Spraying contractors and growers treat small, steep or wet plots that a tractor can't enter without harm. They need an electric spraying drone, a quadcopter of the ten-litre class, that one van carries and two people lift out. It works from field edges, is filled from a jug, and meets pesticide mist, dust, sun and a daily wash.

It is sold through farm-machinery dealers, who also repair it. Damaged parts must therefore come off with ordinary hand tools. Preparing it for flight and changing packs must need no tools.

Operators already own six-cell packs of 22.2 V and 16 Ah, measuring 195 × 80 × 70 mm and weighing 1.95 kg. Their field generators set the limit on hovering power. They also keep standard spray tips, colour-coded to ISO 10625.

The maker assembles in its own workshop. It can call on the usual trade suppliers for machining, castings, forgings, sheet metal, welding, extrusions, composites, printed parts, plastics, rubber, springs, coatings and electronics.

| Need | Target or limit |
|---|---|
| Volume | 1,000 a year |
| Payload | 10 kg (10 litres) of liquid |
| Mass with packs, tank empty | 20 kg at most |
| Greatest lift | at least twice the loaded weight |
| Supply | 44.4 V nominal |
| Power, hovering with a full tank | 3,330 W at most |
| Hover with a full tank, keeping a fifth of the charge | 8 minutes at least |
| Spray rate | 1.5 L/min at least |
| Swath, flying 1 m above the crop | 3 m at least |
| Space in flight, rotors turning | 2.0 × 2.0 m at most |
| Space in the van | 1.0 × 1.0 m at most |
| Height | 650 mm at most |
| Spray tips above the ground when parked | 200 mm at least |
| Filling opening | 80 mm at least |

---

**What the rotors must lift**

I budget 15.9 kg with packs and an empty tank, so 25.9 kg loaded. Each of four rotors then hovers at 25.9 × 9.81 / 4 = 63.5 N. I size the structure for 150 N at each hub, 2.4 times the hover load.

**Choosing the layout**

| Choice | Taken | Rejected, and why |
|---|---|---|
| Rotor size | 780 mm | 660 mm: about 3.9 kW hovering, over the limit |
| Tank | one, between the legs | two at the sides: one litre of difference 150 mm off centre rolls the craft with 1.5 N m |
| Fold | halfway along the arm | at the root, 170 mm out: 150 N × 538 mm = 81 N m on the joint, against 48 N m |
| Lock | threaded sleeve | a latch on one side, which doesn't hold the joint all round |
| Nozzles | one under each motor | a spray boom, which would need folding too |

Four rotors can't keep the craft up after a motor fails. A quadcopter brings that weakness with it. The flight controller must therefore keep it low and inside a fence whose distance from people has to be worked out.

The rotors stand 708 mm from the middle, 221 mm apart at the tips. They sweep 1,781 mm each way. The packs lie on the tank's back, which leaves the roof to the satellite receiver.

**Drives: rated for a full tank**

Momentum theory gives 63.5^1.5 / √(2 × 1.2 × 0.478) = 472 W per rotor. I allow 18 A at 44.4 V, or 800 W, which is 59 % overall. Four motors, the pump and the electronics take 75 A, or 3,330 W.

The motors turn the propellers directly and give 0.095 N m per ampere. A full hover takes 26 A a phase, or 2.5 N m, at the budgeted mass, and 2.5 × 28.5 / 25.9 = 2.75 N m at the 18.5 kg that a first sum of the parts gives. A stator stack 20 mm high is rated at 2.3 N m. It would run up to 20 % over that until the tank had partly emptied, and a burnt-out motor drops the craft. I therefore stack the same laminations 25 mm high, which in proportion gives 2.3 × 25 / 20 = 2.9 N m and adds 0.5 kg to the craft. The bell is also a fan that draws air through the windings. In proportion, 150 N takes 5.8 N m, or 61 A. The speed controllers are set to stop there, so the frame isn't pulled harder than it is sized for.

Two 6901 bearings carry each shaft. Lift passes from the shaft's head and retaining screw through the lower bearing to the post. The upper bearing slides on a preload spring.

**Arms that fold and stay locked**

The 40 × 1.5 mm arm tube has a section modulus of 1,680 mm³. At the outer root clamp it sees 150 N × 553 mm = 83 N m, or 49 MPa. That is about a tenth of the yield of 7075-T6.

The fold pivot lies 18 mm beside the tube's axis, and the arm swings 120 degrees. A sleeve with an M52 × 2 thread draws the two end faces together, to keep the bending off the pivot bolt. It comes off in five and a half turns by hand. At full lift, 48 N m over a 49 mm flange puts about 1 kN on one side of it. To keep the faces shut all round, the sleeve must press them together with about 8 × 48 × 0.049 / (0.049² + 0.026²) = 6.1 kN, taking the face as a full ring from 26 to 49 mm across. Whether a hand can tighten it that far, and whether the nylon keeps that up as it creeps, has to be worked out before release. A greased O-ring drags on the sleeve against shaking loose. With the blades swung back along the arms, the craft fits in about 0.88 m square.

**Carrying and moving the liquid**

The tank rests on four clamp lugs on the legs, so its weight doesn't hang on the screws. Its filling opening is 91 mm. Screw bosses in a tank of this size scatter as it shrinks, so the tray has 7 mm holes and the pump's feet 5.8 mm holes, under heavy washers for M4 screws.

The pump delivers 5 L/min, and its bypass opens at 3.5 bar. Four 110-01 tips pass 4 × 0.4 × √(3.5/3) = 1.7 L/min, which empties 10 litres in 5.8 minutes. A diaphragm valve at each nozzle stops drips.

**Materials and processes at 1,000 a year**

| Pieces | Material | Process, and what it asks |
|---|---|---|
| Canopy, lower shell | ASA | injection moulding; 2.4 mm walls, 1.5° draft |
| Two deck plates | aluminium 7075-T6 | laser-cut, tapped |
| Arm tubes, legs, skids, nozzle rods | aluminium 7075-T6 | sawn tube, drilled in jigs |
| Fold halves | aluminium 7075-T6 | turned, then milled |
| Root clamps, hub plates | aluminium 6061-T6 | laser-cut, then milled |
| Leg sockets, radar clamps and bracket | aluminium 6061-T6 | sawn extrusion; one constant section |
| Stator posts, bells, bearing spacers, hubs | aluminium 6061-T6 | turned, bells then milled; hubs milled |
| Shafts; pivot bolts | stainless 303; 420 | turned |
| Motor mounts, caps, covers | aluminium A380 | die casting; draft, bores finished afterwards |
| Shell and camera brackets, battery tray | aluminium 5052-H32 | laser-cut and bent |
| Blades, sleeves, rod flanges, skid tees, tank clamps | PA6-GF30 | injection moulding |
| Hose clips; filler cap; lamp lenses | PA6; PP; PC | injection moulding |
| Hose tee holders | acetal | laser-cut |
| Tank | HDPE | rotational moulding; rounded edges |
| Arm collars; cap and outlet gaskets | EPDM | moulded; die-cut |
| Bungs, pads, belly gaskets; skid sleeves | foam | die-cut; sawn |
| Short pipes | PVC | cut hose |
| Distribution board | FR4 | etched, coated |

Carbon tubes and plates would save roughly 1.2 kg. I take aluminium because the plates hold tapped threads and the tubes are clamped and cross-drilled. Mass is the price. At 2.6 kg over budget it is too high: tubes and plates must be carbon, with inserts for the threads, sleeves glued into the tubes where they are clamped or drilled, and no bare contact with aluminium, which would corrode in the wash. Lighter parts or larger rotors must make up for the other 1.4 kg and for what the inserts and sleeves add.

The motors' stators and magnet rings, speed controllers, pump, nozzles, radar, camera and other electronics are bought.

**Power and hoses through a folding frame**

Two packs in series feed the distribution board through keyed plugs rated at 180 A, or 300 A for a minute. The peak is about 4 × 61 + 3 = 247 A. Pulling either plug cuts all the drives.

Each arm's supply and signal wires run inside the tubes and through a 22 mm opening at the fold, with rounded mouths. The 6 mm spray hose runs outside in clips. Foam gaskets, cable seals and a sponge strip in the seam keep spray out of the body.

**Assembly and service**

1. Fit inserts, tray, pump and outlet to the tank, then legs and skids.
2. Build the body on its lower plate and set it on the leg sockets.
3. Slide in the four finished arms and key them.
4. Screw down the upper plate; eight of its sixteen screws also pinch the arm clamps.
5. Lay the hoses, close the canopy, then fit propellers and packs.

An arm comes out after the canopy and upper plate. A blade comes off with two bolts and the hub plate. Packs lift over the tray's end stops and leave to the rear.

**Check against the brief**

| Target | Verdict |
|---|---|
| Volume | processes suit 1,000 a year; not costed |
| 10 kg, 10 litres | to be tested: about 11.4 litres to the brim by estimate |
| 20 kg with packs | to be tested: budget 15.9 kg, but a first sum of the parts is nearer 18.5 kg |
| Lift twice the weight | to be tested: 4 × 150 / 254 = 2.4; 2.1 at 18.5 kg |
| 44.4 V | met: 2 × 22.2 V in series |
| 3,330 W | missed as it stands: 3,330 W at the budgeted 15.9 kg, but about 15 % over at 18.5 kg; back at budget it only just reaches the limit, on an assumed 59 %, so the lighter build's hovering power must be measured |
| 8 minutes | to be tested: 0.8 × 16 Ah / 75 A = 10 min; 9 at 18.5 kg |
| 1.5 L/min | met: 1.7 on the tips' rating, and still 1.5 with 0.8 bar lost between pump and tips |
| 3 m swath | to be tested; the fans alone span 3.9 m at 1 m |
| 2.0 m in flight | met: 1.78 m |
| 1.0 m in the van | met: about 0.88 m; two people lift it out at 18.5 / 2 = 9.3 kg each |
| 650 mm high | met: 578 mm |
| Tips 200 mm up | met: 238 mm |
| 80 mm opening | met: 91 mm |
| Own packs, standard tips | packs met in size and voltage, but their leads must first be given this craft's keyed plugs and a fuse each, and their owners must be asked whether they give the 247 A peak, 15 times their capacity; tips met |
| No tools for folding or packs | met: sleeves, straps and plugs |
| Repair with hand tools | missed in part: the motors' wires and the packs' sockets are soldered, so changing a motor, a speed controller, a socket or the distribution board takes a soldering iron; tubes bonded and riveted into the fold are changed with it; most other screwed parts meet it; plugs in the motors' wires and screwed lugs on the packs' feeds must replace the solder, and room for them in the pods and on the board has to be worked out |
| Mist, dust, sun, washing | to be tested; against the sun, the tank, its cap and the nylon parts need UV-stabilised grades, which aren't specified yet |

The weak spots are mass first, then the hovering power that goes with it. The motors' rating is worked out from the height of their stack, so they must hold a full tank's load on a test stand before they fly. The main supply has no fuse. Each pack's lead needs one of 250 A, for 58 V DC or more, which carries the 247 A peak and blows at a short; where its holder lies along the lead has to be worked out. Each arm depends on one hand-tightened nylon sleeve, whose grip after damp and wear needs testing. A spring catch must keep each sleeve from turning back, and shut only once it is tight. How it tells a tight sleeve from a loose one, as the nylon wears, has to be worked out.

The model that follows has none of these changes yet. It can't be released for flight before the fence, fuses and sleeve catches are in, the sleeves' grip is proven and the motors have passed that test, nor for sale before the lighter build, the plugs, the screwed lugs and the UV-stabilised grades.

design.py (build123d, millimetres) builds the pieces and their assembly, and ends with product, the parts list, where each made piece names the folder of its shop programs. Its other words: bodies: what moves as one, the first standing still; joins: how the copies of a body hold; joints: a tree, each at 0 in the pose drawn; stops: copies that meet at the end of a range; order: each copy with the way it comes from, and how far; show: about six seconds of the product at work; carries: the load of its use; yearly: how many are made in a year; spec: the ratings, loads, sizes and flows of such a product; drives: what moves each axis; tools: tool points with their payload; balances: it walks, flies, swims or balances; harnesses: wires and cables with their ends, holds and runs, cut to length. Part 1 of 4:

FILE: design.py
"""Ten-litre crop-spraying quadcopter with four folding arms. The nose points to -y."""
from functools import cache
from math import acos, atan2, cos, hypot, radians, sin, tan
from typing import NamedTuple

from build123d import *


# ---------------------------------------------------------------- layout
ARM_Z, REACH = 465, 708
ARM_ANGLES = (225, 315, 45, 135)  # front left, front right, rear right, rear left
ROTOR_ANGLES = (68, 114, 28, -35)
VALVE_ANGLES = (-35, 185, 195, -50)
SPINS = (1, -1, 1, -1)  # 1: anticlockwise from above

# ---------------------------------------------------------------- body
SHELL_WALL, SHELL_DRAFT = 2.4, 1.5
SHELL_ROUND = SHELL_WALL / 2  # inside corners
SHUT_OFF = 3.5  # the lean of edges along which a mould's halves shut on each other
BELLY_Z, BELLY_CHAMFER, SEAM_Z, CREST_Z = 424, 8, 477, 578
LIP_H, LIP_T, LIP_PLAY, SEAL_GAP, SEAL = 3, 1.1, 0.1, 1.2, 1.5  # the shells' lap joint and its sponge strip
NOSE_Y, SIDE_X = 200, 155  # the tail repeats the nose
PLAN = [(61, NOSE_Y), (93, 175), (93, 140), (SIDE_X, 78)]  # one quarter, at the seam
ARM_FACE = sum(PLAN[2]) * cos(radians(45))
BROW, CHEEK, KNEE = (61, 199, 527), (92, 174, 524), (48, 80, 556)
WING_ROOT, WING_TIP, WING_PEAK, WING_APEX = (93, 140, 518), (154, 78, 512), (154, 0, 524), (68, 0, 557)
VALLEY = [(93, 150, 524), (68, 40, 548)]
CREST, CREST_SHOULDER = (49, 20, CREST_Z), (60, 20, 571)
PANEL_RISE, PANEL_TOP = 2, 507
NOTCH, COLLAR, COLLAR_T = 48, 60, 6
PLATE_T, DECK_GAP, DRIVER_HOLE = 3, 56, 6
LOWER_Z, UPPER_Z = ARM_Z - DECK_GAP / 2 - PLATE_T, ARM_Z + DECK_GAP / 2
FLOOR_Z, ROOF_Z = LOWER_Z + PLATE_T, UPPER_Z + PLATE_T
CLAMP_STATIONS, CLAMP_T, CLAMP_R, CLAMP_POST, CLAMP_LEAD, SLIT = (96, 150), 10, 25.5, 27, 1, 1.5
BOSS_AT, GASKET_BOSSES = (62, 152), [(76, 32), (139, 32)]  # the belly's screws: at its ends, and on both sides of each gasket
BRACKET_Y, BRACKET_W, BRACKET_FOOT, BRACKET_H, BRACKET_T = 36, 14, 22, 15, 2
BRACKET_BOLT, BRACKET_SCREW = 16, 10  # from the corner
CLINCH_D = 4.2  # hole for an M3 self-clinching nut
CAMERA_Z, CAMERA_BACK, CAMERA_FACE, LAMP_X = 452, -180, -209, 37.5
CAMERA_FOOT, CAMERA_H, CAMERA_W, CAMERA_BOLT, CAMERA_NOTCH = 22, 18, 56, 20, 88
POWER_X, POWER_W, POWER_L, POLE = 98, 17, 34, 8.5  # the packs' sockets
GROMMET_AT, GROMMET_D = (130, 18), 16
GROMMET_WAYS = {"pump": (-2.5, 2.5, 4.6), "meter": (0, -3.8, 3.5), "antenna": (3.8, 2, 1.4)}  # x, y, diameter
BELLY_GASKET, BELLY_GASKET_T = [(80, 91), (126, 91), (142, 75), (142, 44), (130, 30), (117, 27)], 12  # one half's corners
LEG_WINDOW = [(-25.5, 8), (-9, 23), (13, 23), (19.5, 7)]  # one half, from the leg's top
BOARD_PLAN, BOARD_T, BOARD_LIFT, BOARD_BOLT = [(42, 68), (66, 44)], 2, 6, (35, 61)
BOARD_Z = FLOOR_Z + BOARD_LIFT
INLET_X, INLET_D, MOTOR_SOCKET, SIGNAL_SOCKET = 56, 5.6, (36, 39), (58, 28)  # on the board
PUMP_SOCKET, METER_SOCKET, RADAR_SOCKET, MODULE_SOCKET, LOOM_SOCKET = (46, 18), (34, 18), (-46, -18), (-18, -58), (0, 60)
PAD, PAD_R, PAD_T = (40, 30), 3, 1.5
PILOT, MODULE, MODULE_AT, GNSS_Y = (48, 72, 17), (44, 34, 15), (26, -128), -112

# ---------------------------------------------------------------- arms, measured from the middle
TUBE_D, TUBE_WALL, GLUE_GAP = 40, 1.5, 0.3
TUBE_START, KEY_D, KEY_PLAY = 90, 4, 0.1  # a screw or a peg in a hole keys each tube
LOOM_D, BUNG_STATION, BUNG_T, BUNG_SQUEEZE = 9.5, 104, 6, 0.6
FOLD, FOLD_RANGE = 388, 120
PIVOT_Y, PIVOT_BORE, KNUCKLE_R, TONGUE, FORK = 18, 6, 5, 8.6, 10.2
BRAKE_T = 1  # the fork squeezes two such washers by a fifth, which holds a folded arm with about 2.4 N m
RELIEF_Y, RELIEF, CABLE_BORE, CABLE_FLARE, PIVOT_SEAT, PIVOT_SEAT_D = 10, 11.3, 22, 1.8, 8.5, 10
PIVOT_SHOULDER, PIVOT_L, PIVOT_HEAD, PIVOT_SLOT = 15.5, 22.5, 2.5, 1.5
PIVOT_FLOOR = PIVOT_SEAT - PIVOT_SHOULDER - 1.5  # clear of the thread's run-out
RING_D, RING_CORD, RING_X, RING_GROOVE = 45.5, 2, -19, 3  # a greased O-ring, whose drag keeps the sleeve from shaking loose
RING_SEAT = 45.8  # the groove's floor: the ring stays squeezed in a sleeve that damp has swollen
HINGE_D, INNER_LEN, OUTER_LEN, CUFF = 45, 70, 60, 13
FLANGE_D, FLANGE_LEN, TUBE_STOP = 49, 24, 16
LOCK_D, LOCK_PITCH, LOCK_THREAD = 52, 2, (14, 28)  # M52x2, from the fold
SLEEVE_D, SLEEVE_SPAN, SLEEVE_THREAD, FLUTES = 57, (-38, 25), 15, 24
RIVET_AT, RIVET_D, RIVET_HEAD = (-48, 42), 3.2, 6
CLIP_STATIONS, CLIP_W, CLIP_DROP, CLIP_SCREW, CLIP_EARS = (304, 574), 6, 36, 26.5, 9.5
ANTENNA_STATION, ANTENNA_ROLL = 258, -55
ANTENNA_TIE = 50  # its lead is tied to the tube so far inboard

# ---------------------------------------------------------------- motor pod, from the rotor's axis at arm height
POD_D, POD_TOP, POD_BOTTOM, POD_DECK, COVER_BOTTOM, COVER_T = 90, 4, -17, 3, -25.5, 2.5
NECK_X, NECK_W, CRADLE_X, CRADLE_D, PINCH = -68, 50, -108, 46, 0.5
EAR_X, EAR_SPAN, EAR_T, EAR_BOSS, WEB_END, WEB_T = -96, 65, 5, 13, -40, 3.5
CAP_BOLTS, CAP_SLOTS, KEY_X = [(EAR_X + x, y) for x in (-5, 5) for y in (-27.5, 27.5)], (-98, -78), -88
COVER_BOLTS = [(x, y) for x in (-20, 20) for y in (-26, 26)]
COVER_BOSS = 7.6  # the mount's bosses meet the cover's in the plane of the pod's rim
FIN_SWEEP, FIN_PITCH, FIN_T, FIN_H, FIN_FIELD = 135, 15, 1.5, 3, (19.5, 37)  # under the cover
LEAD_Z, LEAD_D, LEAD_W, PHASE_X = -8, 13, 20, 28  # the lead's opening passes an XT60 plug
ESC_Z, ESC_H, ESC_BACK, ESC_EAR, ESC_BOLTS = -20, 10, -36, 3, [(0, -22.5), (0, 22.5)]
LENS_X, LENS, LENS_WALL = -45.5, (24, 27, 14), 1.5
DRAIN_D = 3  # in the lens, the pod's lowest point: water that runs in beside the phase wires leaves there
POST_SEAT, POST_PILOT, POST_FLANGE, POST_D, POST_BOLT_R = 28, 27.9, 43, 30, 17.8
STATOR_D, STATOR_Z, STATOR_H = 81, 10, 25
TEETH, COIL_R, COIL, END_TURN = 36, 34, (9, 4.4), 2  # each coil stands out of both ends of the stack
DOWEL_X, DOWEL_D, DOWEL_L = -18, 3, 8  # keys the stator to its post
POST_TOP = STATOR_Z + STATOR_H
SHAFT_D, BEARING_D, BEARING_SEAT, BEARING_W = 12, 24, 23.99, 6  # ISO 15 bearing 6901 in an M7 seat
FLOAT_SEAT, PRELOAD_GAP = 24.02, 1.5  # the upper bearing slides in a G7 seat, on a wave spring
JOURNAL = 11.99  # h6: it slides through the inner rings, which the retaining screw clamps
SHAFT_HEAD, SHAFT_HEAD_H, SHAFT_PRESS, HUB_RECESS = 16, 2.5, 0.04, 3
BELL_D, YOKE_FOOT, BELL_SEAM, BELL_TOP, BELL_EDGE = 89, 6.5, 40, 46, 0.3
BELL_VENT, VANE_TIP = (41, 44), 37  # the slot round the rim, through which the bell's vanes throw the cooling air
YOKE_BORE, YOKE_PRESS = 86, 0.06  # the fit centres the magnet ring, and anaerobic retaining compound in it carries the torque
BELL_RECESS, VANES, VANE_T, VANE_ROUND = (18, 41), 10, 2.5, 3.2
COIL_ROOM, COIL_ROOM_H = (28.5, 39.5), END_TURN + 1  # the vanes are cut back over the coils
HUB_L, HUB_W, HUB_BASE, HUB_PAD, HUB_PAD_D, HUB_PILLAR = 76, 34, 6, 9, 22, 10
HUB_BOLTS = [(x, y) for x in (-7, 7) for y in (-11.5, 11.5)]
BLADE_PIVOT, BLADE_ROOT, BLADE_ROOT_D, WASHER_T = 24, 6.2, 32, 2.5
BLADE_POST, WAVE_GAP = 12, 1.4
WAVE_T = 2 * 0.25
HUB_H = HUB_PAD + WAVE_GAP + BLADE_ROOT + 2 * WASHER_T
HUB_PLATE, HUB_PLATE_STEP = (94, 24, 4), (3, 2)
# span, leading and trailing edge across, their heights, thickness; a rotor lifts about 66 N at 2600 rpm and 150 N at 3900
BLADE_ROWS = [(5, 14.5, -14.5, 0, 0, 6), (28, 16.5, -19, 1, -2, 6), (60, 20, -35, 4, -10, 5.6), (110, 24, -46, 6, -14, 4.5),
              (170, 23, -43, 6, -12, 4), (240, 20, -35, 6, -7, 3.4), (305, 15, -27, 6, -2, 2.6), (345, 10, -20, 6, 1, 2),
              (366, 1, -15, 6, 3.5, 1.5)]
BLADE_RANGE = (-126, 122)
BLADE_EDGE, CHORD_STEPS = 0.9, [0, 0.15, 0.4, 0.7, 1]
SHANK_EDGES = dict(zip(BLADE_ROWS, (5, 4, 1.6)))  # the shank is blunt: its stress is about 20 MPa hovering and 35 at full thrust
ROD_D, ROD_WALL, ROD_TOP, ROD_BOTTOM, ROD_PORT = 16, 1, -58, -172, -108
ROD_FLANGE_D, ROD_FLANGE_H, ROD_SOCKET_D, ROD_SOCKET_END, ROD_BOLT_Y = 35, 16, 22, -88, 14.2
NOZZLE_TOP, VALVE_Z, RED_CAP_Z, TIP_Z = -159, -183, -205, -227
COUPLER_AT, COUPLER_SLOPE, COUPLER_L = (-52, 0, -68), 35, 34

# ---------------------------------------------------------------- landing gear
SKID_X, SKID_L, FOAM_D, FOAM_L = 271, 544, 48, 192
SKID_Z = FOAM_D / 2
LEG_D, LEG_WALL, SPLAY = 20, 1.2, 21
LEG_Y = 60
LEG_L = (LOWER_Z - SKID_Z) / cos(radians(SPLAY)) - LEG_D / 2
LEVEL = Plane((0, 0, 0), (cos(radians(SPLAY)), 0, -sin(radians(SPLAY))), (sin(radians(SPLAY)), 0, cos(radians(SPLAY))))  # the horizon, seen from a leg
SOCKET_D, SOCKET_L, SOCKET_BOLT, SOCKET_PINCH, SOCKET_EARS = 27, 30, (2, 17), (-17.5, -23), 13
TEE_L, TEE_H, TEE_D, TEE_GAP, TEE_EAR, TEE_EAR_T, TEE_BOSS = 36, 42, 26, 0.4, (17.5, 34), 5, 15
TEE_PEG_Y, TEE_PEG_D, LEG_KEY_Z = 24, 6, -24  # pegs in the tee and a screw in the socket pin each leg
TANK_CLAMP_Z, TANK_CLAMP_H, TANK_CLAMP_PINCH, TANK_CLAMP_EARS = 276, 28, (16.5, 7), 9
RADAR_CLAMP_Z, RADAR_CLAMP_H, RADAR_CLAMP_T, RADAR_BOLT, RADAR_SPACER = 152, 22, 12.5, (15, 6), 25
RADAR_AT, RADAR = (-139, -68, 126), (66, 30, 66)
RADAR_SCREWS = [(-LEG_Y - 14, 112), (-LEG_Y, 112)]  # y, z
TIE_Z = (368, 328)  # left, right

# ---------------------------------------------------------------- tank and plumbing
TANK_WALL, TANK_ROUND, TANK_EDGE = 3, 8, 6
TANK_TOP, TANK_BOTTOM, TANK_X = 310, 144, 165
TANK_BACK = 165
WELL_Z, WELL_X, WELL_FRONT = 286, 90, -128
DIP_Y, DIP_Z, FLANK_X, FLANK_Y, FLANK_Z = 34, 300, 142, 22, 280  # the notch across the shoulders and the recess below it
JAW_X, JAW_Y, JAW_Z = 66, -220, 194  # the step under the filler
LEDGE_Z, LEDGE_X, HANGER_X, POCKET_W = 276, 122, 134, 38
FILLER_TILT = 17
FILLER = Plane((0, -229, TANK_TOP), (1, 0, 0), (0, -sin(radians(FILLER_TILT)), cos(radians(FILLER_TILT))))
FILLER_D, FILLER_H, GASKET_T, CAP_H, CAP_WALL, CAP_THREAD = 104, 20, 1.5, 21, 2.5, 11
NECK_PITCH, NECK_TURNS, NECK_START, RIDGE_H, RIDGE_TIP, RIDGE_PLAY = 5, 2, 4, 1.5, 1, 0.3  # the necks' moulded threads
NECK_LAND, GASKET_W, GASKET_SQUEEZE, CAP_LIFT = 6.5, 8, 0.3, 1.5 * RIDGE_PLAY
SUMP_Y, SUMP_Z, OUTLET_D, OUTLET_Z, ELBOW_Z = -90, 125, 40, 106, 80
INSERT_D, INSERT_HOLE, INSERT_L, INSERT_RIM = 6.5, 6.4, 9, 2  # set hot; the knurl, 7 across, melts in and is drawn at its root
TRAY_Z, TRAY_T, TRAY_BOLT = WELL_Z + INSERT_RIM, 1.5, (66, 108)
TRAY_HOLE, PUMP_HOLE, WIDE_WASHER = 7, 5.8, (12, 3.85, 1.6)  # room for the scatter of the tank's shrinkage, under DIN 7349 washers
STOP_W, STOP_H, STOP_PLAY, GRIP = 104, 18, 0.5, (64, 184, 2)  # the tray's end stops and its grip pads
PACK, PACK_X, STRAP_Y, STRAP_W, STRAP_T = (80, 195, 70), 42, 55, 25, 1.2
PUMP_Z, PORT_Y, PORT_X = 98, 90, 38
PUMP_FEET = [(x, y) for x in (-34, 34) for y in (-6, 28)]
METER_X, LOW_TEE_X, REDUCER_X, TOP_TEE, TEE_ARM = 124, 211, -72, (158, 0, 404), 18
ELBOW_SWIVEL = 25  # the outlet points so far aft, which keeps the suction hose out of the radar's beam
HOLDER_AT, HOLDER_W, TEE_WEB, TEE_LUG = (140, -11), 6, 2.5, 10.5
HOSE_D, MAIN_HOSE_D, SUMP_HOSE_D, HOSE_GRIP, COLLET_H = 6, 10, 8, 10, 3
HOSE_WALL, MAIN_HOSE_WALL, BITE = 1, 1.5, 0.1  # BITE: what push fits in plastic are under size

# ---------------------------------------------------------------- supply, in a loaded hover at the budgeted 15.9 kg
VOLTS, MOTOR_AMPS, PUMP_AMPS, MODULE_AMPS = 44.4, 18, 2.5, 0.5
PHASE_AMPS = 26
PACK_AMPS = 4 * MOTOR_AMPS + PUMP_AMPS + MODULE_AMPS
LOOM_NETS = ["GND", "PACK_V", "HALF_V", "PACK_A", "PWM1", "PWM2", "PWM3", "PWM4", "PUMP", "FLOW", "RADAR_TX", "RADAR_RX"]
PACK_POLES = [{"J16": "LINK", "J15": "RETURN"}, {"J1": "VBAT", "J17": "LINK"}]  # the left and the right pack's plus and minus

ADD, CUT, KEEP = Mode.ADD, Mode.SUBTRACT, Mode.INTERSECT
X, Y, Z = Vector(1, 0, 0), Vector(0, 1, 0), Vector(0, 0, 1)
ON_FLOOR = (Align.CENTER, Align.CENTER, Align.MIN)
PITCH = {3: 0.5, 4: 0.7, 5: 0.8, 6: 1}
QUARTERS = [(-1, -1), (1, -1), (1, 1), (-1, 1)]


# ================================================================ shared features
class Drilling(NamedTuple):
    """A drilled hole. With thread, it is tapped so deep and d is the thread's size."""
    at: VectorLike
    along: Vector
    d: float
    depth: float
    thread: float = 0
    countersink: float = 0


def four(x, y):
    return [(i * x, j * y) for i, j in QUARTERS]


def all_round(quarter):
    half = [*((x, -y) for x, y in quarter), *reversed(quarter)]
    return [*half, *((-x, y) for x, y in reversed(half))]


def both_sides(half):
    return [*half, *((x, -y) for x, y in reversed(half))]


def level(z):
    return Plane.XY.offset(z)


def facing(y):
    """An upright plane at y that faces the nose; its sketches are in x and z."""
    return Plane.XZ.offset(-y)


def outline(points, plane=Plane.XY, r=0):
    area = sum(a[0] * b[1] - a[1] * b[0] for a, b in zip(points, [*points[1:], points[0]]))
    with BuildSketch(plane) as sketch:
        Polygon(*(points if area > 0 else points[::-1]), align=None)
        if r:
            fillet(sketch.vertices(), r)
    return sketch.sketch


def pad(w, h, r, plane=Plane.XY, at=(0, 0)):
    return outline([(at[0] + x, at[1] + y) for x, y in four(w / 2, h / 2)], plane, r)


def spin_z(profile, mode=ADD):
    """Revolves (radius, z) points about Z."""
    revolve(outline(profile, Plane.XZ), Axis.Z, mode=mode)


def spin_x(profile, mode=ADD):
    """Revolves (radius, x) points about X."""
    revolve(outline([(x, -r) for r, x in profile]), Axis.X, mode=mode)


def peg(at, along, d, length, mode=ADD, draft=0):
    plane, tip = Plane(Vector(at), z_dir=along), d / 2 - length * tan(radians(draft))
    add(Solid.make_cone(d / 2, tip, length, plane) if draft else Solid.make_cylinder(d / 2, length, plane), mode=mode)


def drill(holes):
    for h in holes:
        r = (h.d - PITCH[h.d] if h.thread else h.d) / 2
        mouth = [(h.countersink / 2, 0), (r, h.countersink / 2 - r)] if h.countersink else [(r, 0)]
        if h.thread:
            mouth = [(h.d / 2, 0), (h.d / 2, h.thread), (r, h.thread)]
        plane = Plane(Vector(h.at), z_dir=h.along)
        section = Plane(plane.origin, plane.x_dir, -plane.y_dir)
        revolve(outline([(0, 0), *mouth, (r, h.depth), (0, h.depth + 0.6 * r)], section), Axis(plane.origin, h.along), mode=CUT)


def facet(points, inside, inset=0, mirrors=QUARTERS):
    """Slices off what lies beyond the plane through three points, and beyond its mirror images."""
    for i, j in mirrors:
        a, b, c = (Vector(i * x, j * y, z) for x, y, z in points)
        normal = (b - a).cross(c - a).normalized()
        normal *= 1 if normal.dot(Vector(inside) - a) > 0 else -1
        split(bisect_by=Plane(a + normal * inset, z_dir=normal), keep=Keep.TOP)


def across(a, b):
    """Three points of the plane through a and b that runs along X."""
    return [a, b, (a[0] - 10, a[1], a[2])]


def lengthwise(a, b):
    """Three points of the plane through a and b that runs along Y."""
    return [a, b, (a[0], a[1] - 10, a[2])]


def tube(d, wall, length):
    with BuildPart() as part:
        with BuildSketch():
            Circle(d / 2)
            Circle(d / 2 - wall, mode=CUT)
        extrude(amount=length)
    return part.part


def aim(at, along):
    """The place at a point with its z along a direction."""
    return Plane(Vector(at), z_dir=along).location


def point(place, x=0, y=0, z=0):
    return (place * Pos(x, y, z)).position


def way(place, direction):
    return point(place, *direction) - place.position


def leg_place(i, j, z):
    """On a leg's axis at height z: its z runs up the leg, its x outward."""
    x = SKID_X - (z - SKID_Z) * tan(radians(SPLAY))
    return Pos(i * x, j * LEG_Y, z) * Rot(0, 0, 90 - 90 * i) * Rot(0, -SPLAY, 0)


# ================================================================ shells
def prism(points, inset, height):
    """The plan drawn up or down from the seam, with draft; a negative inset grows it past the seam too."""
    seam, past = Plane((0, 0, SEAM_Z), X, Z * height), max(-inset, 0)
    with BuildPart() as part:
        with BuildSketch(seam.offset(-past)):
            Polygon(*points, align=None)
            if inset:
                offset(amount=-inset, kind=Kind.INTERSECTION)
        extrude(amount=abs(height) + past)
        draft(part.faces().filter_by(Plane.XY, reverse=True), seam, SHELL_DRAFT)
    return part.part


@cache
def canopy_form(inset, r=0):
    """Spine, wings and crest as one solid, inset from the outer skin; r rounds their ridges."""
    inset += r
    inside, height, ends, sides = (0, 0, SEAM_Z), CREST_Z - SEAM_Z - inset, QUARTERS[1:3], QUARTERS[2:]
    with BuildPart() as spine:
        add(prism(all_round(PLAN[:2]), inset, height - 14))
        facet(across(BROW, KNEE), inside, inset, ends)
        facet([BROW, CHEEK, KNEE], inside, inset)
        facet([KNEE, *VALLEY], inside, inset)
    with BuildPart() as wings:
        add(prism(all_round(PLAN[2:]), inset, height - 16))
        facet([WING_ROOT, WING_TIP, WING_APEX], inside, inset)
        facet([WING_TIP, WING_PEAK, WING_APEX], inside, inset)
        facet(across(BROW, KNEE), inside, inset + 2, ends)
    with BuildPart() as crest:
        add(prism(four(76, 110), inset, height))
        facet(across(KNEE, CREST), inside, inset, ends)
        facet([KNEE, CREST, CREST_SHOULDER], inside, inset)
        facet(lengthwise(CREST, CREST_SHOULDER), inside, inset, sides)
        facet(lengthwise(CREST_SHOULDER, WING_APEX), inside, inset, sides)
    with BuildPart() as form:
        add([block.solid().offset_3d(None, r) if r else block.part for block in (spine, wings, crest)])
    return form.part


@cache
def belly_form(inset):
    with BuildPart() as form:
        add(prism(all_round(PLAN), inset, BELLY_Z + inset - SEAM_Z))
        chamfer(form.edges().group_by(Axis.Z)[0], BELLY_CHAMFER - 0.6 * inset)
    return form.part


def flared(width, floor, mouth):
    """The corners of an opening that widens from its floor to its mouth."""
    wide = width / 2 + abs(mouth - floor) * tan(radians(SHUT_OFF))
    return [(wide, mouth), (width / 2, floor), (-width / 2, floor), (-wide, mouth)]


def shell_notches(side):
    """The arms' openings above (1) or below (-1) the seam; below, the camera's too."""
    mouth = SEAM_Z - side * 12
    with BuildPart() as notches:
        for i, j in QUARTERS:
            out = Vector(i, j, 0).normalized()
            extrude(outline(flared(NOTCH, ARM_Z + side * NOTCH / 2, mouth), Plane(out * (ARM_FACE - 5), Z.cross(out), out), 5), 20)
        if side < 0:
            extrude(outline(flared(CAMERA_NOTCH, FLOOR_Z, mouth), facing(6 - NOSE_Y), 3), 20)
    return notches.part


def bracket_places():
    """The outer corner of each shell bracket: its x points at the canopy's wall."""
    x = SIDE_X - SHELL_WALL - (ROOF_Z - SEAM_Z) * tan(radians(SHELL_DRAFT))
    return [Pos(i * x, j * BRACKET_Y, ROOF_Z) * Rot(0, 0, 90 - 90 * i) for i, j in QUARTERS]


BRACKET_FACE = Rot(0, -SHELL_DRAFT, 0) * Pos(0, 0, BRACKET_SCREW) * Rot(0, 90, 0)
CANOPY_SCREWS = [place * BRACKET_FACE * Pos(0, 0, SHELL_WALL) for place in bracket_places()]
CANOPY_HOLES = [Drilling(p.position, way(p, -Z), 3.4, 4) for p in CANOPY_SCREWS]


def make_canopy(drilled=True):
    with BuildPart() as part:
        add(canopy_form(-SHELL_ROUND).solid().offset_3d(None, -SHELL_ROUND))  # the skin, with its valleys rounded
        # raised brow over the camera, with a thumb tab
        loft([pad(112, 8, 0, level(SEAM_Z), (0, 4 - NOSE_Y - PANEL_RISE)), pad(94, 8, 0, level(PANEL_TOP - 1), (0, 4.7 - NOSE_Y - PANEL_RISE)),
              pad(90, 8, 0, level(PANEL_TOP + 3), (0, 5.5 - NOSE_Y))], ruled=True)
        loft([pad(30, 8, 0, level(SEAM_Z), (0, 0.5 - NOSE_Y)), pad(18, 8, 0, level(SEAM_Z + 5), (0, 1 - NOSE_Y))])
        add(canopy_form(SHELL_WALL, SHELL_ROUND), mode=CUT)
        loft([pad(106, 8, 0, level(SEAM_Z), (0, 5.3 - NOSE_Y)), pad(90, 8, 0, level(PANEL_TOP - 3), (0, 6 - NOSE_Y))], mode=CUT)
        add(prism(all_round(PLAN), SHELL_WALL - LIP_T - LIP_PLAY, LIP_H + SEAL_GAP), mode=CUT)
        add(shell_notches(1), mode=CUT)
        if drilled:
            drill(CANOPY_HOLES)
    return part.part


def leg_window(i, j):
    top = leg_place(1, 1, LOWER_Z).position.X
    return [(i * (top + x), j * LEG_Y + y) for x, y in both_sides(LEG_WINDOW)]


def make_belly_gasket():
    """Soft EPDM foam (15 kPa at 25 %), squeezed by a third between the belly and the lower plate round two legs' windows and a pack's socket"""
    with BuildPart() as part:
        with BuildSketch():
            add(outline(both_sides(BELLY_GASKET), r=PAD_R))
            add([outline(leg_window(1, j), r=PAD_R) for j in (-1, 1)], mode=CUT)
            add(pad(POWER_W, POWER_L, 2, at=(POWER_X, 0)), mode=CUT)
        extrude(amount=BELLY_GASKET_T)
    return part.part


def seam_seal(along):
    """The sponge strip on the belly's lip from one arm's collar to the next: at the side (X) or at the end (Y)"""
    inset = SHELL_WALL - LIP_T - LIP_PLAY + SEAL
    lip_end, _ = flared(NOTCH, ARM_Z - NOTCH / 2, SEAM_Z + LIP_H)[0]
    with BuildPart() as part:
        with BuildSketch(level(SEAM_Z + LIP_H)):
            add(offset(outline(all_round(PLAN)), SEAL - inset, kind=Kind.INTERSECTION, mode=Mode.PRIVATE))
            add(offset(outline(all_round(PLAN)), -inset, kind=Kind.INTERSECTION, mode=Mode.PRIVATE), mode=CUT)
            for angle in (-45, 45):
                Rectangle(2 * NOSE_Y, 2 * lip_end, rotation=angle, mode=CUT)
        extrude(amount=SEAL)
    return part.solids().sort_by(along)[-1]


SHELL_BOSSES = [spot for at in (BOSS_AT, *GASKET_BOSSES) for spot in four(*at)]


def make_lower_shell():
    floor = BELLY_Z + SHELL_WALL
    with BuildPart() as room:
        add(belly_form(SHELL_WALL))
        fillet(room.edges() - room.edges().group_by(Axis.Z)[-1], SHELL_ROUND)
    with BuildPart() as lip:
        add(prism(all_round(PLAN), SHELL_WALL - LIP_T, LIP_H))
        extrude(room.faces().sort_by(Axis.Z)[-1], LIP_H, dir=Z, mode=CUT)
    with BuildPart() as part:
        add(belly_form(0))
        fillet([part.edges().sort_by_distance((x, y, ARM_Z))[0] for x, y in four(*PLAN[2])], SHELL_ROUND)
        # bezel round the camera
        loft([pad(w, 12, 0, level(z), (0, 6 - NOSE_Y - PANEL_RISE + (SEAM_Z - z) / 50)) for w, z in ((116, SEAM_Z), (114, CAMERA_Z - 3), (96, BELLY_Z + 9))], ruled=True)
        add(room.part, mode=CUT)
        add(lip.part)
        add(shell_notches(-1), mode=CUT)
        # floor ribs and screw bosses
        for side in (-1, 1):
            extrude(pad(1.4, 2 * BOSS_AT[1], 0, level(floor), (side * BOSS_AT[0], 0)), 4, taper=1)
            extrude(pad(2 * BOSS_AT[0], 1.4, 0, level(floor), (0, side * 95)), 3.5, taper=1)
        for x, y in SHELL_BOSSES:
            peg((x, y, floor), Z, 6.8, LOWER_Z - floor, draft=1)
            peg((x, y, floor), Z, 2.3, LOWER_Z - floor, CUT)
        # windows for the leg sockets, the packs' sockets and the grommets
        for i, j in QUARTERS:
            extrude(outline(leg_window(i, j), level(BELLY_Z), PAD_R), SHELL_WALL, mode=CUT)
        for side in (-1, 1):
            extrude(pad(POWER_W + 1, POWER_L + 1, 2, level(BELLY_Z), (side * POWER_X, 0)), SHELL_WALL, mode=CUT)
            peg((side * GROMMET_AT[0], side * GROMMET_AT[1], BELLY_Z), Z, GROMMET_D, SHELL_WALL, CUT)
            peg((side * HOLDER_AT[0], side * HOLDER_AT[1], BELLY_Z), Z, 3.2, SHELL_WALL, CUT)
    return part.part


def make_arm_collar():
    with BuildPart() as part:
        extrude(pad(COLLAR, COLLAR, 9), COLLAR_T, taper=2)
        fillet(part.edges().group_by(Axis.Z)[-1], 2.5)
        extrude(pad(NOTCH, NOTCH, 5.5), -4)
        peg((0, 0, -4), Z, TUBE_D - 1, COLLAR_T + 4, CUT)
    return part.part


# ================================================================ centre frame
CLAMP_BOLTS = [tuple(point(Rot(0, 0, a), s, t))[:2] for a in range(45, 360, 90) for s in CLAMP_STATIONS for t in (-CLAMP_POST, CLAMP_POST)]
SOCKET_BOLTS = [tuple(point(leg_place(i, j, LOWER_Z) * LEVEL.location, SOCKET_BOLT[0], t * SOCKET_BOLT[1]))[:2] for i, j in QUARTERS for t in (-1, 1)]
CAMERA_BOLTS = [(side * CAMERA_BOLT, CAMERA_BACK + BRACKET_BOLT) for side in (-1, 1)]
POWER_BOLTS = four(POWER_X, POWER_L / 2 + 6)
LOWER_PLATE_HOLES = [Drilling((x, y, PLATE_T), -Z, 3, PLATE_T + 2.5, PLATE_T + 1.5) for x, y in four(*BOARD_BOLT) + CAMERA_BOLTS + POWER_BOLTS]
UPPER_PLATE_HOLES = [Drilling(point(p, -BRACKET_BOLT, 0, -UPPER_Z), -Z, 3, PLATE_T + 2.5, PLATE_T + 1.5) for p in bracket_places()]


def make_lower_plate(tapped=True):
    with BuildPart() as part:
        with BuildSketch():
            add(outline(all_round([(52, 172), (146, 78)]), r=10))
            for spots, d in ((CLAMP_BOLTS + SOCKET_BOLTS, 4.5), (SHELL_BOSSES, 3.4), (four(*GROMMET_AT)[::2], 20)):
                with Locations(*spots):
                    Circle(d / 2, mode=CUT)
            with Locations((-POWER_X, 0), (POWER_X, 0)):
                RectangleRounded(POWER_W + 0.4, POWER_L + 0.4, 2, mode=CUT)
            with Locations((0, 128)):
                RectangleRounded(64, 52, 14, mode=CUT)
        extrude(amount=PLATE_T)
        if tapped:
            drill(LOWER_PLATE_HOLES)
    return part.part


def make_upper_plate(tapped=True):
    with BuildPart() as part:
        with BuildSketch():
            add(outline(all_round([(82, 142), (149, 75)]), r=10))
            add(outline(all_round([(40, 80), (80, 40)]), r=12), mode=CUT)
            with Locations(*CLAMP_BOLTS):
                Circle(2.25, mode=CUT)
            with Locations(*SOCKET_BOLTS, *POWER_BOLTS):
                Circle(DRIVER_HOLE / 2, mode=CUT)
        extrude(amount=PLATE_T)
        if tapped:
            drill(UPPER_PLATE_HOLES)
    return part.part


ROOT_CLAMP_HOLES = [*(Drilling((0, y, -DECK_GAP / 2), Z, 4, 12, 9.5) for y in (-CLAMP_POST, CLAMP_POST)),
                    Drilling((0, -CLAMP_POST, DECK_GAP / 2), -Z, 4, 12, 9.5), Drilling((0, CLAMP_POST, DECK_GAP / 2), -Z, 4.5, DECK_GAP / 2),
                    Drilling((0, CLAMP_POST, -SLIT / 2), -Z, 4, 17, 11), Drilling((0, 0, CLAMP_R), -Z, KEY_D, 9, 7.5)]


def root_clamp_section(bore=TUBE_D):
    with BuildSketch() as section:
        Circle(CLAMP_R)
        with Locations((-CLAMP_POST, 0), (CLAMP_POST, 0)):
            Rectangle(8.5, DECK_GAP)
        fillet(section.vertices(), 1.5)
        Circle(bore / 2, mode=CUT)
    return section.sketch


def make_root_clamp():
    with BuildPart() as part:
        extrude(Plane.YZ * root_clamp_section(), CLAMP_T / 2, both=True)
        peg((CLAMP_T / 2, 0, 0), -X, TUBE_D + 2 * CLAMP_LEAD, 2 * CLAMP_LEAD, CUT, 45)
        with Locations((0, CLAMP_POST, 0)):
            Box(CLAMP_T, 20, SLIT, mode=CUT)
        drill(ROOT_CLAMP_HOLES)
    return part.part


def bent_angle(foot, height, width, lean=0, t=BRACKET_T):
    """A bracket with its outer corner at the origin, its foot toward -x and its upright leaning over the foot."""
    s, c = sin(radians(lean)), cos(radians(lean))
    inner = (-t * tan(radians(45 + lean / 2)), t)
    with BuildPart() as part:
        with BuildSketch(Plane.XZ) as side:
            Polygon((-foot, 0), (0, 0), (-height * s, height * c), (-height * s - t * c, height * c - t * s), inner, (-foot, t), align=None)
            fillet(side.vertices().sort_by_distance((0, 0, 0))[0], 2 * t)
            fillet(side.vertices().sort_by_distance((*inner, 0))[0], t)
        extrude(amount=width / 2, both=True)
    return part.part


SHELL_BRACKET_HOLES = [Drilling((-BRACKET_BOLT, 0, 0), Z, 3.4, 3), Drilling(BRACKET_FACE.position, way(BRACKET_FACE, -Z), CLINCH_D, 3)]
CAMERA_BRACKET_HOLES = [h for y in (-CAMERA_BOLT, CAMERA_BOLT) for h in (Drilling((-BRACKET_BOLT, y, 0), Z, 3.4, 3), Drilling((0, y, BRACKET_SCREW), -X, 3.4, 3))]


def make_shell_bracket():
    with BuildPart() as part:
        add(bent_angle(BRACKET_FOOT, BRACKET_H, BRACKET_W, SHELL_DRAFT))
        drill(SHELL_BRACKET_HOLES)
    return part.part


def make_camera_bracket():
    with BuildPart() as part:
        add(bent_angle(CAMERA_FOOT, CAMERA_H, CAMERA_W))
        drill(CAMERA_BRACKET_HOLES)
    return part.part


def make_distribution_board():
    with BuildPart() as part:
        with BuildSketch():
            Polygon(*all_round(BOARD_PLAN), align=None)
            with Locations(*four(*BOARD_BOLT)):
                Circle(1.6, mode=CUT)
            with Locations(*four(INLET_X, POLE)):
                Circle(INLET_D / 2, mode=CUT)
        extrude(amount=BOARD_T)
    return part.part


def make_foam_pad():
    with BuildPart() as part:
        extrude(pad(*PAD, PAD_R), PAD_T)
    return part.part


# ================================================================ arms
INNER_TUBE_L = FOLD - TUBE_STOP - TUBE_START
OUTER_TUBE_L = REACH + NECK_X - 1 - FOLD - TUBE_STOP
SOCKET_R = (TUBE_D + GLUE_GAP) / 2


def tube_holes(z):
    return [Drilling((0, side * TUBE_D / 2, z), Y * -side, RIVET_D, 4) for side in (-1, 1)]


def rivet_holes(x):
    return [Drilling((x, side * HINGE_D / 2, 0), Y * -side, RIVET_D, 4, countersink=RIVET_HEAD + 0.4) for side in (-1, 1)]


INNER_TUBE_HOLES = [*tube_holes(FOLD + RIVET_AT[0] - TUBE_START), Drilling((-TUBE_D / 2, 0, CLAMP_STATIONS[0] - TUBE_START), X, KEY_D + KEY_PLAY, 4)]
OUTER_TUBE_HOLES = [*tube_holes(RIVET_AT[1] - TUBE_STOP), Drilling((TUBE_D / 2, 0, REACH + KEY_X - FOLD - TUBE_STOP), -X, KEY_D + KEY_PLAY, 4)]
TONGUE_HOLE = Drilling((0, PIVOT_Y, TONGUE / 2), -Z, PIVOT_BORE, TONGUE + 2)


def make_inner_tube():
    with BuildPart() as part:
        add(tube(TUBE_D, TUBE_WALL, INNER_TUBE_L))
        drill(INNER_TUBE_HOLES)
    return part.part


def make_outer_tube():
    with BuildPart() as part:
        add(tube(TUBE_D, TUBE_WALL, OUTER_TUBE_L))
        drill(OUTER_TUBE_HOLES)
    return part.part


def make_loom_bung():
    """Slit to go over the arm's loom, which it grips; it shuts the tube against spray"""
    with BuildPart() as part:
        with BuildSketch():
            Circle((TUBE_D + BUNG_SQUEEZE) / 2 - TUBE_WALL)
            Circle(LOOM_D / 2, mode=CUT)
            Rectangle(TUBE_D, BUNG_SQUEEZE, align=(Align.MIN, Align.CENTER), mode=CUT)
        extrude(amount=BUNG_T)
    return part.part


def hinge_bore(length):
    """Tube socket and cable way as (radius, distance from the fold), from the mouth inward."""
    return [(SOCKET_R + 0.5, length), (SOCKET_R, length - 0.5), (SOCKET_R, TUBE_STOP), (CABLE_BORE / 2 + 1, TUBE_STOP), (CABLE_BORE / 2, TUBE_STOP - 1)]


def hinge_cuff(length):
    return [(HINGE_D / 2 - 1, length), (HINGE_D / 2 - 0.4, length - CUFF), (HINGE_D / 2, length - CUFF)]


def hinge_body(skin, length, hand):
    """The turned body, with the cable way's mouth rounded for the loom."""
    with BuildPart() as body:
        spin_x([(r, hand * x) for r, x in (*skin, (FLANGE_D / 2, 0), (CABLE_BORE / 2, 0), *reversed(hinge_bore(length)))])
        fillet(body.edges().sort_by_distance((0, 0, 0)).filter_by(GeomType.CIRCLE)[0], CABLE_FLARE)
    return body.part


INNER_HINGE_SKIN = [*hinge_cuff(INNER_LEN), (HINGE_D / 2, FLANGE_LEN), (FLANGE_D / 2, FLANGE_LEN)]
OUTER_HINGE_SKIN = [*hinge_cuff(OUTER_LEN), (HINGE_D / 2, LOCK_THREAD[1]), (LOCK_D / 2 - 1.2, LOCK_THREAD[1]),
                    (LOCK_D / 2, LOCK_THREAD[1] - 1.2), (LOCK_D / 2, LOCK_THREAD[0] + 1.2), (FLANGE_D / 2, LOCK_THREAD[0])]


def make_inner_hinge():
    """The fixed half, with the tongue. The fold's face is x = 0."""
    with BuildPart() as part:
        add(hinge_body(INNER_HINGE_SKIN, INNER_LEN, -1))
        for side in (-1, 1):
            extrude(pad(30, 30, 3, Plane.YZ, (RELIEF_Y + 15, side * (TONGUE / 2 + 15))), -RELIEF, mode=CUT)
        spin_x([(RING_SEAT / 2 + RING_CORD + r, RING_X + x) for r, x in four(RING_CORD, RING_GROOVE / 2)], CUT)
        peg((0, PIVOT_Y, -TONGUE / 2), Z, 2 * KNUCKLE_R, TONGUE)
        drill([TONGUE_HOLE, *rivet_holes(RIVET_AT[0])])
    return part.part


def make_outer_hinge():
    """The folding half, with the fork and the sleeve's thread."""
    with BuildPart() as part:
        peg((0, PIVOT_Y, -FLANGE_D / 2), Z, 2 * KNUCKLE_R, FLANGE_D)
        peg((0, 0, 0), -X, FLANGE_D, KNUCKLE_R + 1, KEEP)
        add(hinge_body(OUTER_HINGE_SKIN, OUTER_LEN, 1))
        extrude(pad(30, FORK, 0, Plane.YZ, (15, 0)), RELIEF, both=True, mode=CUT)
        peg((0, PIVOT_Y, PIVOT_SEAT), Z, PIVOT_SEAT_D, 20, CUT)
        peg((0, PIVOT_Y, PIVOT_FLOOR), Z, PIVOT_BORE, 20, CUT)
        peg((0, PIVOT_Y, 0), -Z, 5, 22, CUT)  # M5
        drill(rivet_holes(RIVET_AT[1]))
    return part.part


PIVOT_SKIN = [(1.9, -PIVOT_L), (2.5, 0.6 - PIVOT_L), (2.5, -PIVOT_SHOULDER), (PIVOT_BORE / 2 - 0.03, 0.5 - PIVOT_SHOULDER),
              (PIVOT_BORE / 2 - 0.03, 0), (3.9, 0), (3.9, PIVOT_HEAD)]


def make_pivot_bolt():
    """An M5 shoulder bolt: the tongue turns on its plain shank."""
    with BuildPart() as part:
        spin_z([(0, -PIVOT_L), *PIVOT_SKIN, (0, PIVOT_HEAD)])
        extrude(pad(10, PIVOT_SLOT, 0, level(PIVOT_HEAD)), -PIVOT_HEAD / 2, mode=CUT)
    return part.part


def make_lock_sleeve(threaded=True):
    """Its shoulder bears on the fixed half's flange, and its greased thread draws the folding half against it."""
    start, end, r, bore = *SLEEVE_SPAN, SLEEVE_D / 2, FLANGE_D / 2 + 0.08
    with BuildPart() as part:
        spin_z([(HINGE_D / 2 + 0.15, start), (r - 4, start), (r - 1, start + 12), (r - 0.1, end - 6), (r, end), (bore + 0.45, end),
                (bore, -FLANGE_LEN), (HINGE_D / 2 + 0.3, -FLANGE_LEN)])
        with PolarLocations(0, FLUTES):
            peg((r + 1.3, 0, start), Vector(0.02, 0, 1), 6, end - 12 - start, CUT)
        if threaded:
            peg((0, 0, end), -Z, LOCK_D, SLEEVE_THREAD, CUT)
    return part.part


CLIP_HOLES = [Drilling((CLIP_EARS / 2, -CLIP_SCREW, 0), -X, 3, 3.2), Drilling((0, -CLIP_SCREW, 0), -X, 2.3, 6)]


def make_hose_clip(drilled=True):
    with BuildPart() as part:
        with BuildSketch():
            Circle(TUBE_D / 2 + 2.4)
            with Locations((0, -25)):
                RectangleRounded(CLIP_EARS, 10, 1)
            with Locations((0, -CLIP_DROP)):
                Circle(HOSE_D / 2 + 1.8)
            with Locations((-2.5, 4.5 - CLIP_DROP)):
                Rectangle(3, 5)
            with Locations((0, -CLIP_DROP)):
                Circle(HOSE_D / 2, mode=CUT)
            with Locations((1.4, -24)):
                Rectangle(SLIT, 13, mode=CUT)
            Circle(TUBE_D / 2, mode=CUT)
        extrude(amount=CLIP_W / 2, both=True)
        if drilled:
            drill(CLIP_HOLES)
    return part.part


# ================================================================ motor pod
def teardrop(inset, z, up):
    """The pod's plan at height z, facing up (1) or down (-1)."""
    r, x, y = POD_D / 2 - inset, NECK_X + inset, NECK_W / 2 - inset
    touch = atan2(y, x) - acos(r / hypot(x, y))
    a, b = (r * cos(touch), r * sin(touch)), (r * cos(touch), -r * sin(touch))
    with BuildSketch(Plane((0, 0, z), X, Z * up)) as plan:
        with BuildLine():
            Polyline(a, (x, y), (x, -y), b)
            ThreePointArc(b, (r, 0), a)
        make_face()
        fillet(plan.vertices().group_by(Axis.X)[0], 2)
    return plan.sketch


def saddle(up, end, ear):
    """Half of the tube clamp, above (1) or below (-1) the tube's axis, not yet hollowed."""
    face = Plane((0, 0, up * PINCH), X, Z * up)
    with BuildPart() as part:
        peg((CRADLE_X - 1, 0, 0), X, CRADLE_D, 60)
        extrude(pad(end - CRADLE_X, 60, 0, face, ((end + CRADLE_X) / 2, 0)), 25, taper=1.5, mode=KEEP)
        extrude(pad(20, EAR_SPAN, 4, face, (EAR_X, 0)), ear, taper=2.5)
    return part.part


def side_webs(start, end, z, up):
    """The plan of the flanges that run from the clamp's ears to the pod."""
    return pad(end - start, EAR_SPAN - 3, 1.5, Plane((0, 0, z), X, Z * up), ((start + end) / 2, 0))


def tube_room(up):
    with BuildPart() as part:
        peg((CRADLE_X - 5, 0, 0), X, TUBE_D, 60)
        split(bisect_by=Plane((NECK_X, 0, 0), z_dir=(-1, 0, -up * 0.045)))
    return part.part


POST_BOLTS = [tuple(point(Rot(0, 0, a), POST_BOLT_R))[:2] for a in range(45, 360, 90)]
MOUNT_HOLES = [*(Drilling((x, y, -PINCH), -Z, 3, 9, 7.5) for x, y in CAP_BOLTS),
               *(Drilling((x, y, POD_BOTTOM), Z, 3, 10.5, 9) for x, y in COVER_BOLTS),
               *(Drilling((x, y, POD_TOP), -Z, 3.4, 4) for x, y in POST_BOLTS)]


def pod_room():
    with BuildPart() as room:
        extrude(teardrop(2.2, POD_BOTTOM, 1), POD_TOP - POD_DECK - POD_BOTTOM, taper=2.5)
        fillet(room.edges().group_by(Axis.Z)[-1], 1)
    return room.part


def make_motor_mount(machined=True):
    ceiling = POD_TOP - POD_DECK
    with BuildPart() as part:
        extrude(teardrop(0, -PINCH, 1), POD_TOP + PINCH, taper=3)
        extrude(teardrop(0, -PINCH, -1), -PINCH - POD_BOTTOM, taper=1.3)
        add(saddle(-1, NECK_X + 2.4, 6))
        extrude(side_webs(EAR_X, WEB_END, -PINCH, -1), WEB_T, taper=3)
        extrude(side_webs(NECK_X, WEB_END, -PINCH, 1), POD_TOP + PINCH, taper=3)
        for x, y in CAP_BOLTS:
            peg((x, y, -PINCH), -Z, 7, EAR_BOSS, draft=2)
            extrude(pad(3, 12, 0, Plane((x, 0.8 * y, -PINCH), X, -Z)), EAR_BOSS - 1, taper=2)
        add([pod_room(), tube_room(-1)], mode=CUT)
        peg((KEY_X, 0, -TUBE_D / 2 - 0.1), Z, KEY_D, TUBE_WALL, draft=2)
        for x, y in COVER_BOLTS:
            peg((x, y, ceiling), -Z, COVER_BOSS, ceiling - POD_BOTTOM, draft=1.5)
        peg((PHASE_X, 0, POD_TOP), -Z, LEAD_D, POD_DECK, CUT, 6)
        if machined:
            peg((0, 0, ceiling), Z, POST_SEAT, POD_DECK, CUT)
            with BuildSketch(Plane((NECK_X - 1, 0, LEAD_Z), Y, X)):
                SlotOverall(LEAD_W, LEAD_D)
            extrude(amount=6, mode=CUT)
            drill(MOUNT_HOLES)
    return part.part


def deck_step():
    """Where the cap steps over the mount's deck."""
    with BuildPart() as step:
        extrude(pad(20, 60, 0, level(0), (NECK_X + 9.4, 0)), POD_TOP + PINCH, taper=3)
    return step.part


def make_mount_cap():
    with BuildPart() as part:
        add(saddle(1, NECK_X + 3, EAR_T))
        extrude(side_webs(EAR_X, NECK_X - 1, PINCH, 1), WEB_T, taper=3)
        add([tube_room(1), deck_step()], mode=CUT)
        for x, y in CAP_BOLTS:
            peg((x, y, PINCH + EAR_T), -Z, 3.9, EAR_T, CUT, 4)
        for x in CAP_SLOTS:
            extrude(pad(6, 22, 2.5, Plane((x, 0, CRADLE_D / 2), X, -Z)), 8, taper=5, mode=CUT)
        peg((KEY_X, 0, CRADLE_D / 2), -Z, 4.5, 5, CUT, 5)
    return part.part

def cover_room():
    """Down to the floor that the speed controller lies on, round the screws' bosses, with a pocket for the lens's flange."""
    with BuildPart() as room:
        extrude(teardrop(6.6, POD_BOTTOM, -1), POD_BOTTOM - ESC_Z, taper=4)
        fillet(room.edges().group_by(Axis.Z)[0], 0.8)
        extrude(pad(LENS[0] + 5, LENS[1] + 5, 7.5, Plane((LENS_X, 0, ESC_Z), X, -Z)), ESC_Z - COVER_BOTTOM - COVER_T, taper=4)
        for x, y in COVER_BOLTS:
            peg((x, y, ESC_Z), Z, COVER_BOSS, POD_BOTTOM - ESC_Z, CUT, 4)
    return room.part


ROD_BOLTS = [(0, -ROD_BOLT_Y), (0, ROD_BOLT_Y)]
COVER_HOLES = [Drilling((x, y, COVER_BOTTOM), Z, 3, 8, 7) for x, y in ROD_BOLTS + ESC_BOLTS]


def fin_gap(angle):
    """A gap between the cover's cooling fins; it stops short of a screw's land."""
    (inner, outer), middle = FIN_FIELD, sum(FIN_FIELD) / 2
    turn = Rot(0, 0, angle)
    for x, y in COVER_BOLTS + ESC_BOLTS:
        screw = point(turn.inverse(), x, y)
        if screw.X > 0 and abs(screw.Y) < 7:
            inner, outer = (inner, screw.X - 5) if screw.X > middle else (screw.X + 4, outer)
    half = [(r, r * tan(radians(FIN_PITCH / 2)) - FIN_T / 2) for r in (inner, outer)]
    with BuildPart() as gap:
        extrude(outline(both_sides(half), r=1), FIN_H)
        draft(gap.faces().filter_by(Plane.XY, reverse=True), Plane.XY, 5)
    return turn * Pos(0, 0, COVER_BOTTOM) * gap.part


def make_mount_cover(tapped=True):
    with BuildPart() as part:
        extrude(teardrop(0.4, POD_BOTTOM, -1), COVER_T, taper=4)
        split(bisect_by=Plane((NECK_X + 2.4, 0, POD_BOTTOM), z_dir=(1, 0, 0.07)))
        extrude(teardrop(4.6, POD_BOTTOM, -1), POD_BOTTOM - COVER_BOTTOM, taper=4)
        add(cover_room(), mode=CUT)
        add([fin_gap(angle) for angle in range(-FIN_SWEEP, FIN_SWEEP + 1, FIN_PITCH)], mode=CUT)
        for x, y in COVER_BOLTS:
            peg((x, y, COVER_BOTTOM), Z, 4.2, POD_BOTTOM - COVER_BOTTOM, CUT, 3)
        extrude(pad(LENS[0] + 0.7, LENS[1] + 0.7, 5.3, level(COVER_BOTTOM), (LENS_X, 0)), COVER_T, taper=6, mode=CUT)
        if tapped:
            drill(COVER_HOLES)
    return part.part


def lens_room():
    with BuildPart() as room:
        extrude(pad(LENS[0] - 2 * LENS_WALL, LENS[1] - 2 * LENS_WALL, 3.5, level(-LENS_WALL)), LENS[2], taper=2)
        fillet(room.edges().group_by(Axis.Z)[-1], 2.5)
    return room.part


def make_lamp_lens():
    """Its flange bears on z = 0 and its dome points to +z."""
    with BuildPart() as part:
        extrude(pad(*LENS[:2], 5), LENS[2], taper=2)
        fillet(part.edges().group_by(Axis.Z)[-1], 4)
        extrude(pad(LENS[0] + 4, LENS[1] + 4, 7), -LENS_WALL)
        add(lens_room(), mode=CUT)
        peg((0, 0, LENS[2]), -Z, DRAIN_D, LENS_WALL, CUT)
    return part.part


POST_FOOT = POD_TOP - 2
POST_SKIN = [(POST_D / 2 - 0.5, POST_TOP), (POST_D / 2, POST_TOP - 0.5), (POST_D / 2, STATOR_Z), (POST_FLANGE / 2, STATOR_Z),
             (POST_FLANGE / 2, POD_TOP), (POST_PILOT / 2, POD_TOP), (POST_PILOT / 2, POST_FOOT + 0.4), (POST_PILOT / 2 - 0.4, POST_FOOT)]
SPRING_SEAT = POST_TOP - BEARING_W - PRELOAD_GAP
POST_BORE = [(FLOAT_SEAT / 2 + 0.4, POST_TOP), (FLOAT_SEAT / 2, POST_TOP - 0.4), (FLOAT_SEAT / 2, SPRING_SEAT), (10.5, SPRING_SEAT),
             (10.5, POD_TOP + BEARING_W), (BEARING_SEAT / 2, POD_TOP + BEARING_W), (BEARING_SEAT / 2, POST_FOOT + 0.4), (BEARING_SEAT / 2 + 0.4, POST_FOOT)]
DOWEL_HOLE = Drilling((DOWEL_X, 0, STATOR_Z), -Z, DOWEL_D, STATOR_Z - POD_TOP + 2)  # H7 on an m6 pin
POST_HOLES = [*(Drilling((x, y, POD_TOP), Z, 3, 8.5, 7.5) for x, y in POST_BOLTS), DOWEL_HOLE]


def make_stator_post():
    with BuildPart() as part:
        spin_z([*POST_SKIN, *reversed(POST_BORE)])
        drill(POST_HOLES)
    return part.part


SPACER = (15, 1.4, POST_TOP - POD_TOP - 2 * BEARING_W)  # diameter, wall, length


def make_bearing_spacer():
    return tube(*SPACER)


SHAFT_END = POD_TOP + 0.3
SHAFT_SKIN = [(SHAFT_D / 2 - 0.4, SHAFT_END), (JOURNAL / 2, SHAFT_END + 0.8), (JOURNAL / 2, POST_TOP), ((SHAFT_D + SHAFT_PRESS) / 2, POST_TOP + 0.5),
              ((SHAFT_D + SHAFT_PRESS) / 2, BELL_TOP), (SHAFT_HEAD / 2 - 0.03, BELL_TOP), (SHAFT_HEAD / 2 - 0.03, BELL_TOP + SHAFT_HEAD_H)]
SHAFT_HOLE = Drilling((0, 0, SHAFT_END), Z, 5, 13, 10)


def make_rotor_shaft():
    with BuildPart() as part:
        spin_z([(0, SHAFT_END), *SHAFT_SKIN, (0, BELL_TOP + SHAFT_HEAD_H)])
        drill([SHAFT_HOLE])
    return part.part


SPIGOT_R = (YOKE_BORE + YOKE_PRESS) / 2
BELL_SKIN = [(7.7, POST_TOP), (7.7, POST_TOP + 0.6), (SPIGOT_R - 0.2, POST_TOP + 0.6), (SPIGOT_R, POST_TOP + 1), (SPIGOT_R, BELL_SEAM),
             (BELL_D / 2 - BELL_EDGE, BELL_SEAM), (BELL_D / 2, BELL_SEAM + BELL_EDGE), (BELL_D / 2, BELL_TOP - 0.8), (BELL_D / 2 - 2, BELL_TOP)]


def fan_pocket():
    """The room between two of the bell's vanes."""
    with BuildSketch() as pockets:
        Circle(BELL_RECESS[1])
        Circle(BELL_RECESS[0], mode=CUT)
        with PolarLocations(BELL_D / 4, VANES):
            Rectangle(BELL_D / 2, VANE_T, mode=CUT)
        fillet(pockets.vertices(), VANE_ROUND)
    return pockets.faces().sort_by(Axis.Y)[-1]


def make_bell():
    """A radial fan: it draws air under the magnet ring and up through the windings."""
    with BuildPart() as part:
        spin_z([(SHAFT_D / 2, POST_TOP), *BELL_SKIN, (SHAFT_D / 2 + 0.5, BELL_TOP), (SHAFT_D / 2, BELL_TOP - 0.5)])
        spin_z([(VANE_TIP, BELL_VENT[0]), (BELL_D, BELL_VENT[0]), (BELL_D, BELL_VENT[1]), (VANE_TIP, BELL_VENT[1])], CUT)
        chamfer(part.edges(Select.NEW).filter_by(GeomType.CIRCLE), BELL_EDGE)
        pocket = extrude(level(POST_TOP) * fan_pocket(), BELL_VENT[1] - POST_TOP, mode=Mode.PRIVATE)
        with PolarLocations(0, VANES):
            add(pocket, mode=CUT)
        with BuildSketch(level(POST_TOP)):
            Circle(COIL_ROOM[1])
            Circle(COIL_ROOM[0], mode=CUT)
        extrude(amount=COIL_ROOM_H, mode=CUT)
        with Locations(*HUB_BOLTS):
            Hole(1.5)  # M3
    return part.part


def make_propeller_hub():
    """The bolts clamp the plate on its two posts; a blade turns on each, braked by a wave spring."""
    with BuildPart() as part:
        with BuildSketch():
            SlotOverall(HUB_L, HUB_W)
        extrude(amount=HUB_BASE)
        Cylinder(HUB_PILLAR / 2, HUB_H, align=ON_FLOOR)
        with Locations((-BLADE_PIVOT, 0), (BLADE_PIVOT, 0)):
            Cylinder(HUB_PAD_D / 2, HUB_PAD, align=ON_FLOOR)
            Cylinder(BLADE_POST / 2, HUB_H, align=ON_FLOOR)
            Hole(3)  # M6
        with Locations(*HUB_BOLTS):
            Hole(1.7)
        Cylinder(SHAFT_HEAD / 2, HUB_RECESS, align=ON_FLOOR, mode=CUT)
    return part.part


def make_hub_plate():
    length, width, thickness = HUB_PLATE
    ledge, step = HUB_PLATE_STEP
    with BuildPart() as part:
        for inset, height in ((0, thickness - step), (ledge, thickness)):
            with BuildSketch():
                SlotOverall(length - 2 * inset, width - 2 * inset)
            extrude(amount=height)
        with Locations((-BLADE_PIVOT, 0), (BLADE_PIVOT, 0)):
            Hole(3.2)
    return part.part


def aerofoil(row, side, spin=1):
    """Points from the leading to the trailing edge: the back (1), the camber line (0) or the face (-1)."""
    x, lead, trail, high, low, thick = row
    edge = SHANK_EDGES.get(row, BLADE_EDGE)
    return [Vector(x, spin * (lead + (trail - lead) * u),
                   high + (low - high) * u + full * (lead - trail - 12) / 40 * (x > BLADE_ROOT_D) + side * (edge + (thick - edge) * full) / 2)
            for u, full in ((0, 0), (0.1, 0.65), (0.35, 1), (0.7, 0.65), (1, 0))]


@cache
def make_blade_ccw():
    sections = []
    for row in BLADE_ROWS:
        back, face = aerofoil(row, 1), aerofoil(row, -1)
        curves = [Edge.make_spline(points, parameters=CHORD_STEPS) for points in (back, face)]
        sections.append(Face(Wire([curves[0], Edge.make_line(back[-1], face[-1]), curves[1], Edge.make_line(face[0], back[0])])))
    with BuildPart() as part:
        loft(sections)
        Cylinder(BLADE_ROOT_D / 2, BLADE_ROOT, rotation=(0, 0, 180))
        Hole(BLADE_POST / 2 + 0.12)
    return part.part
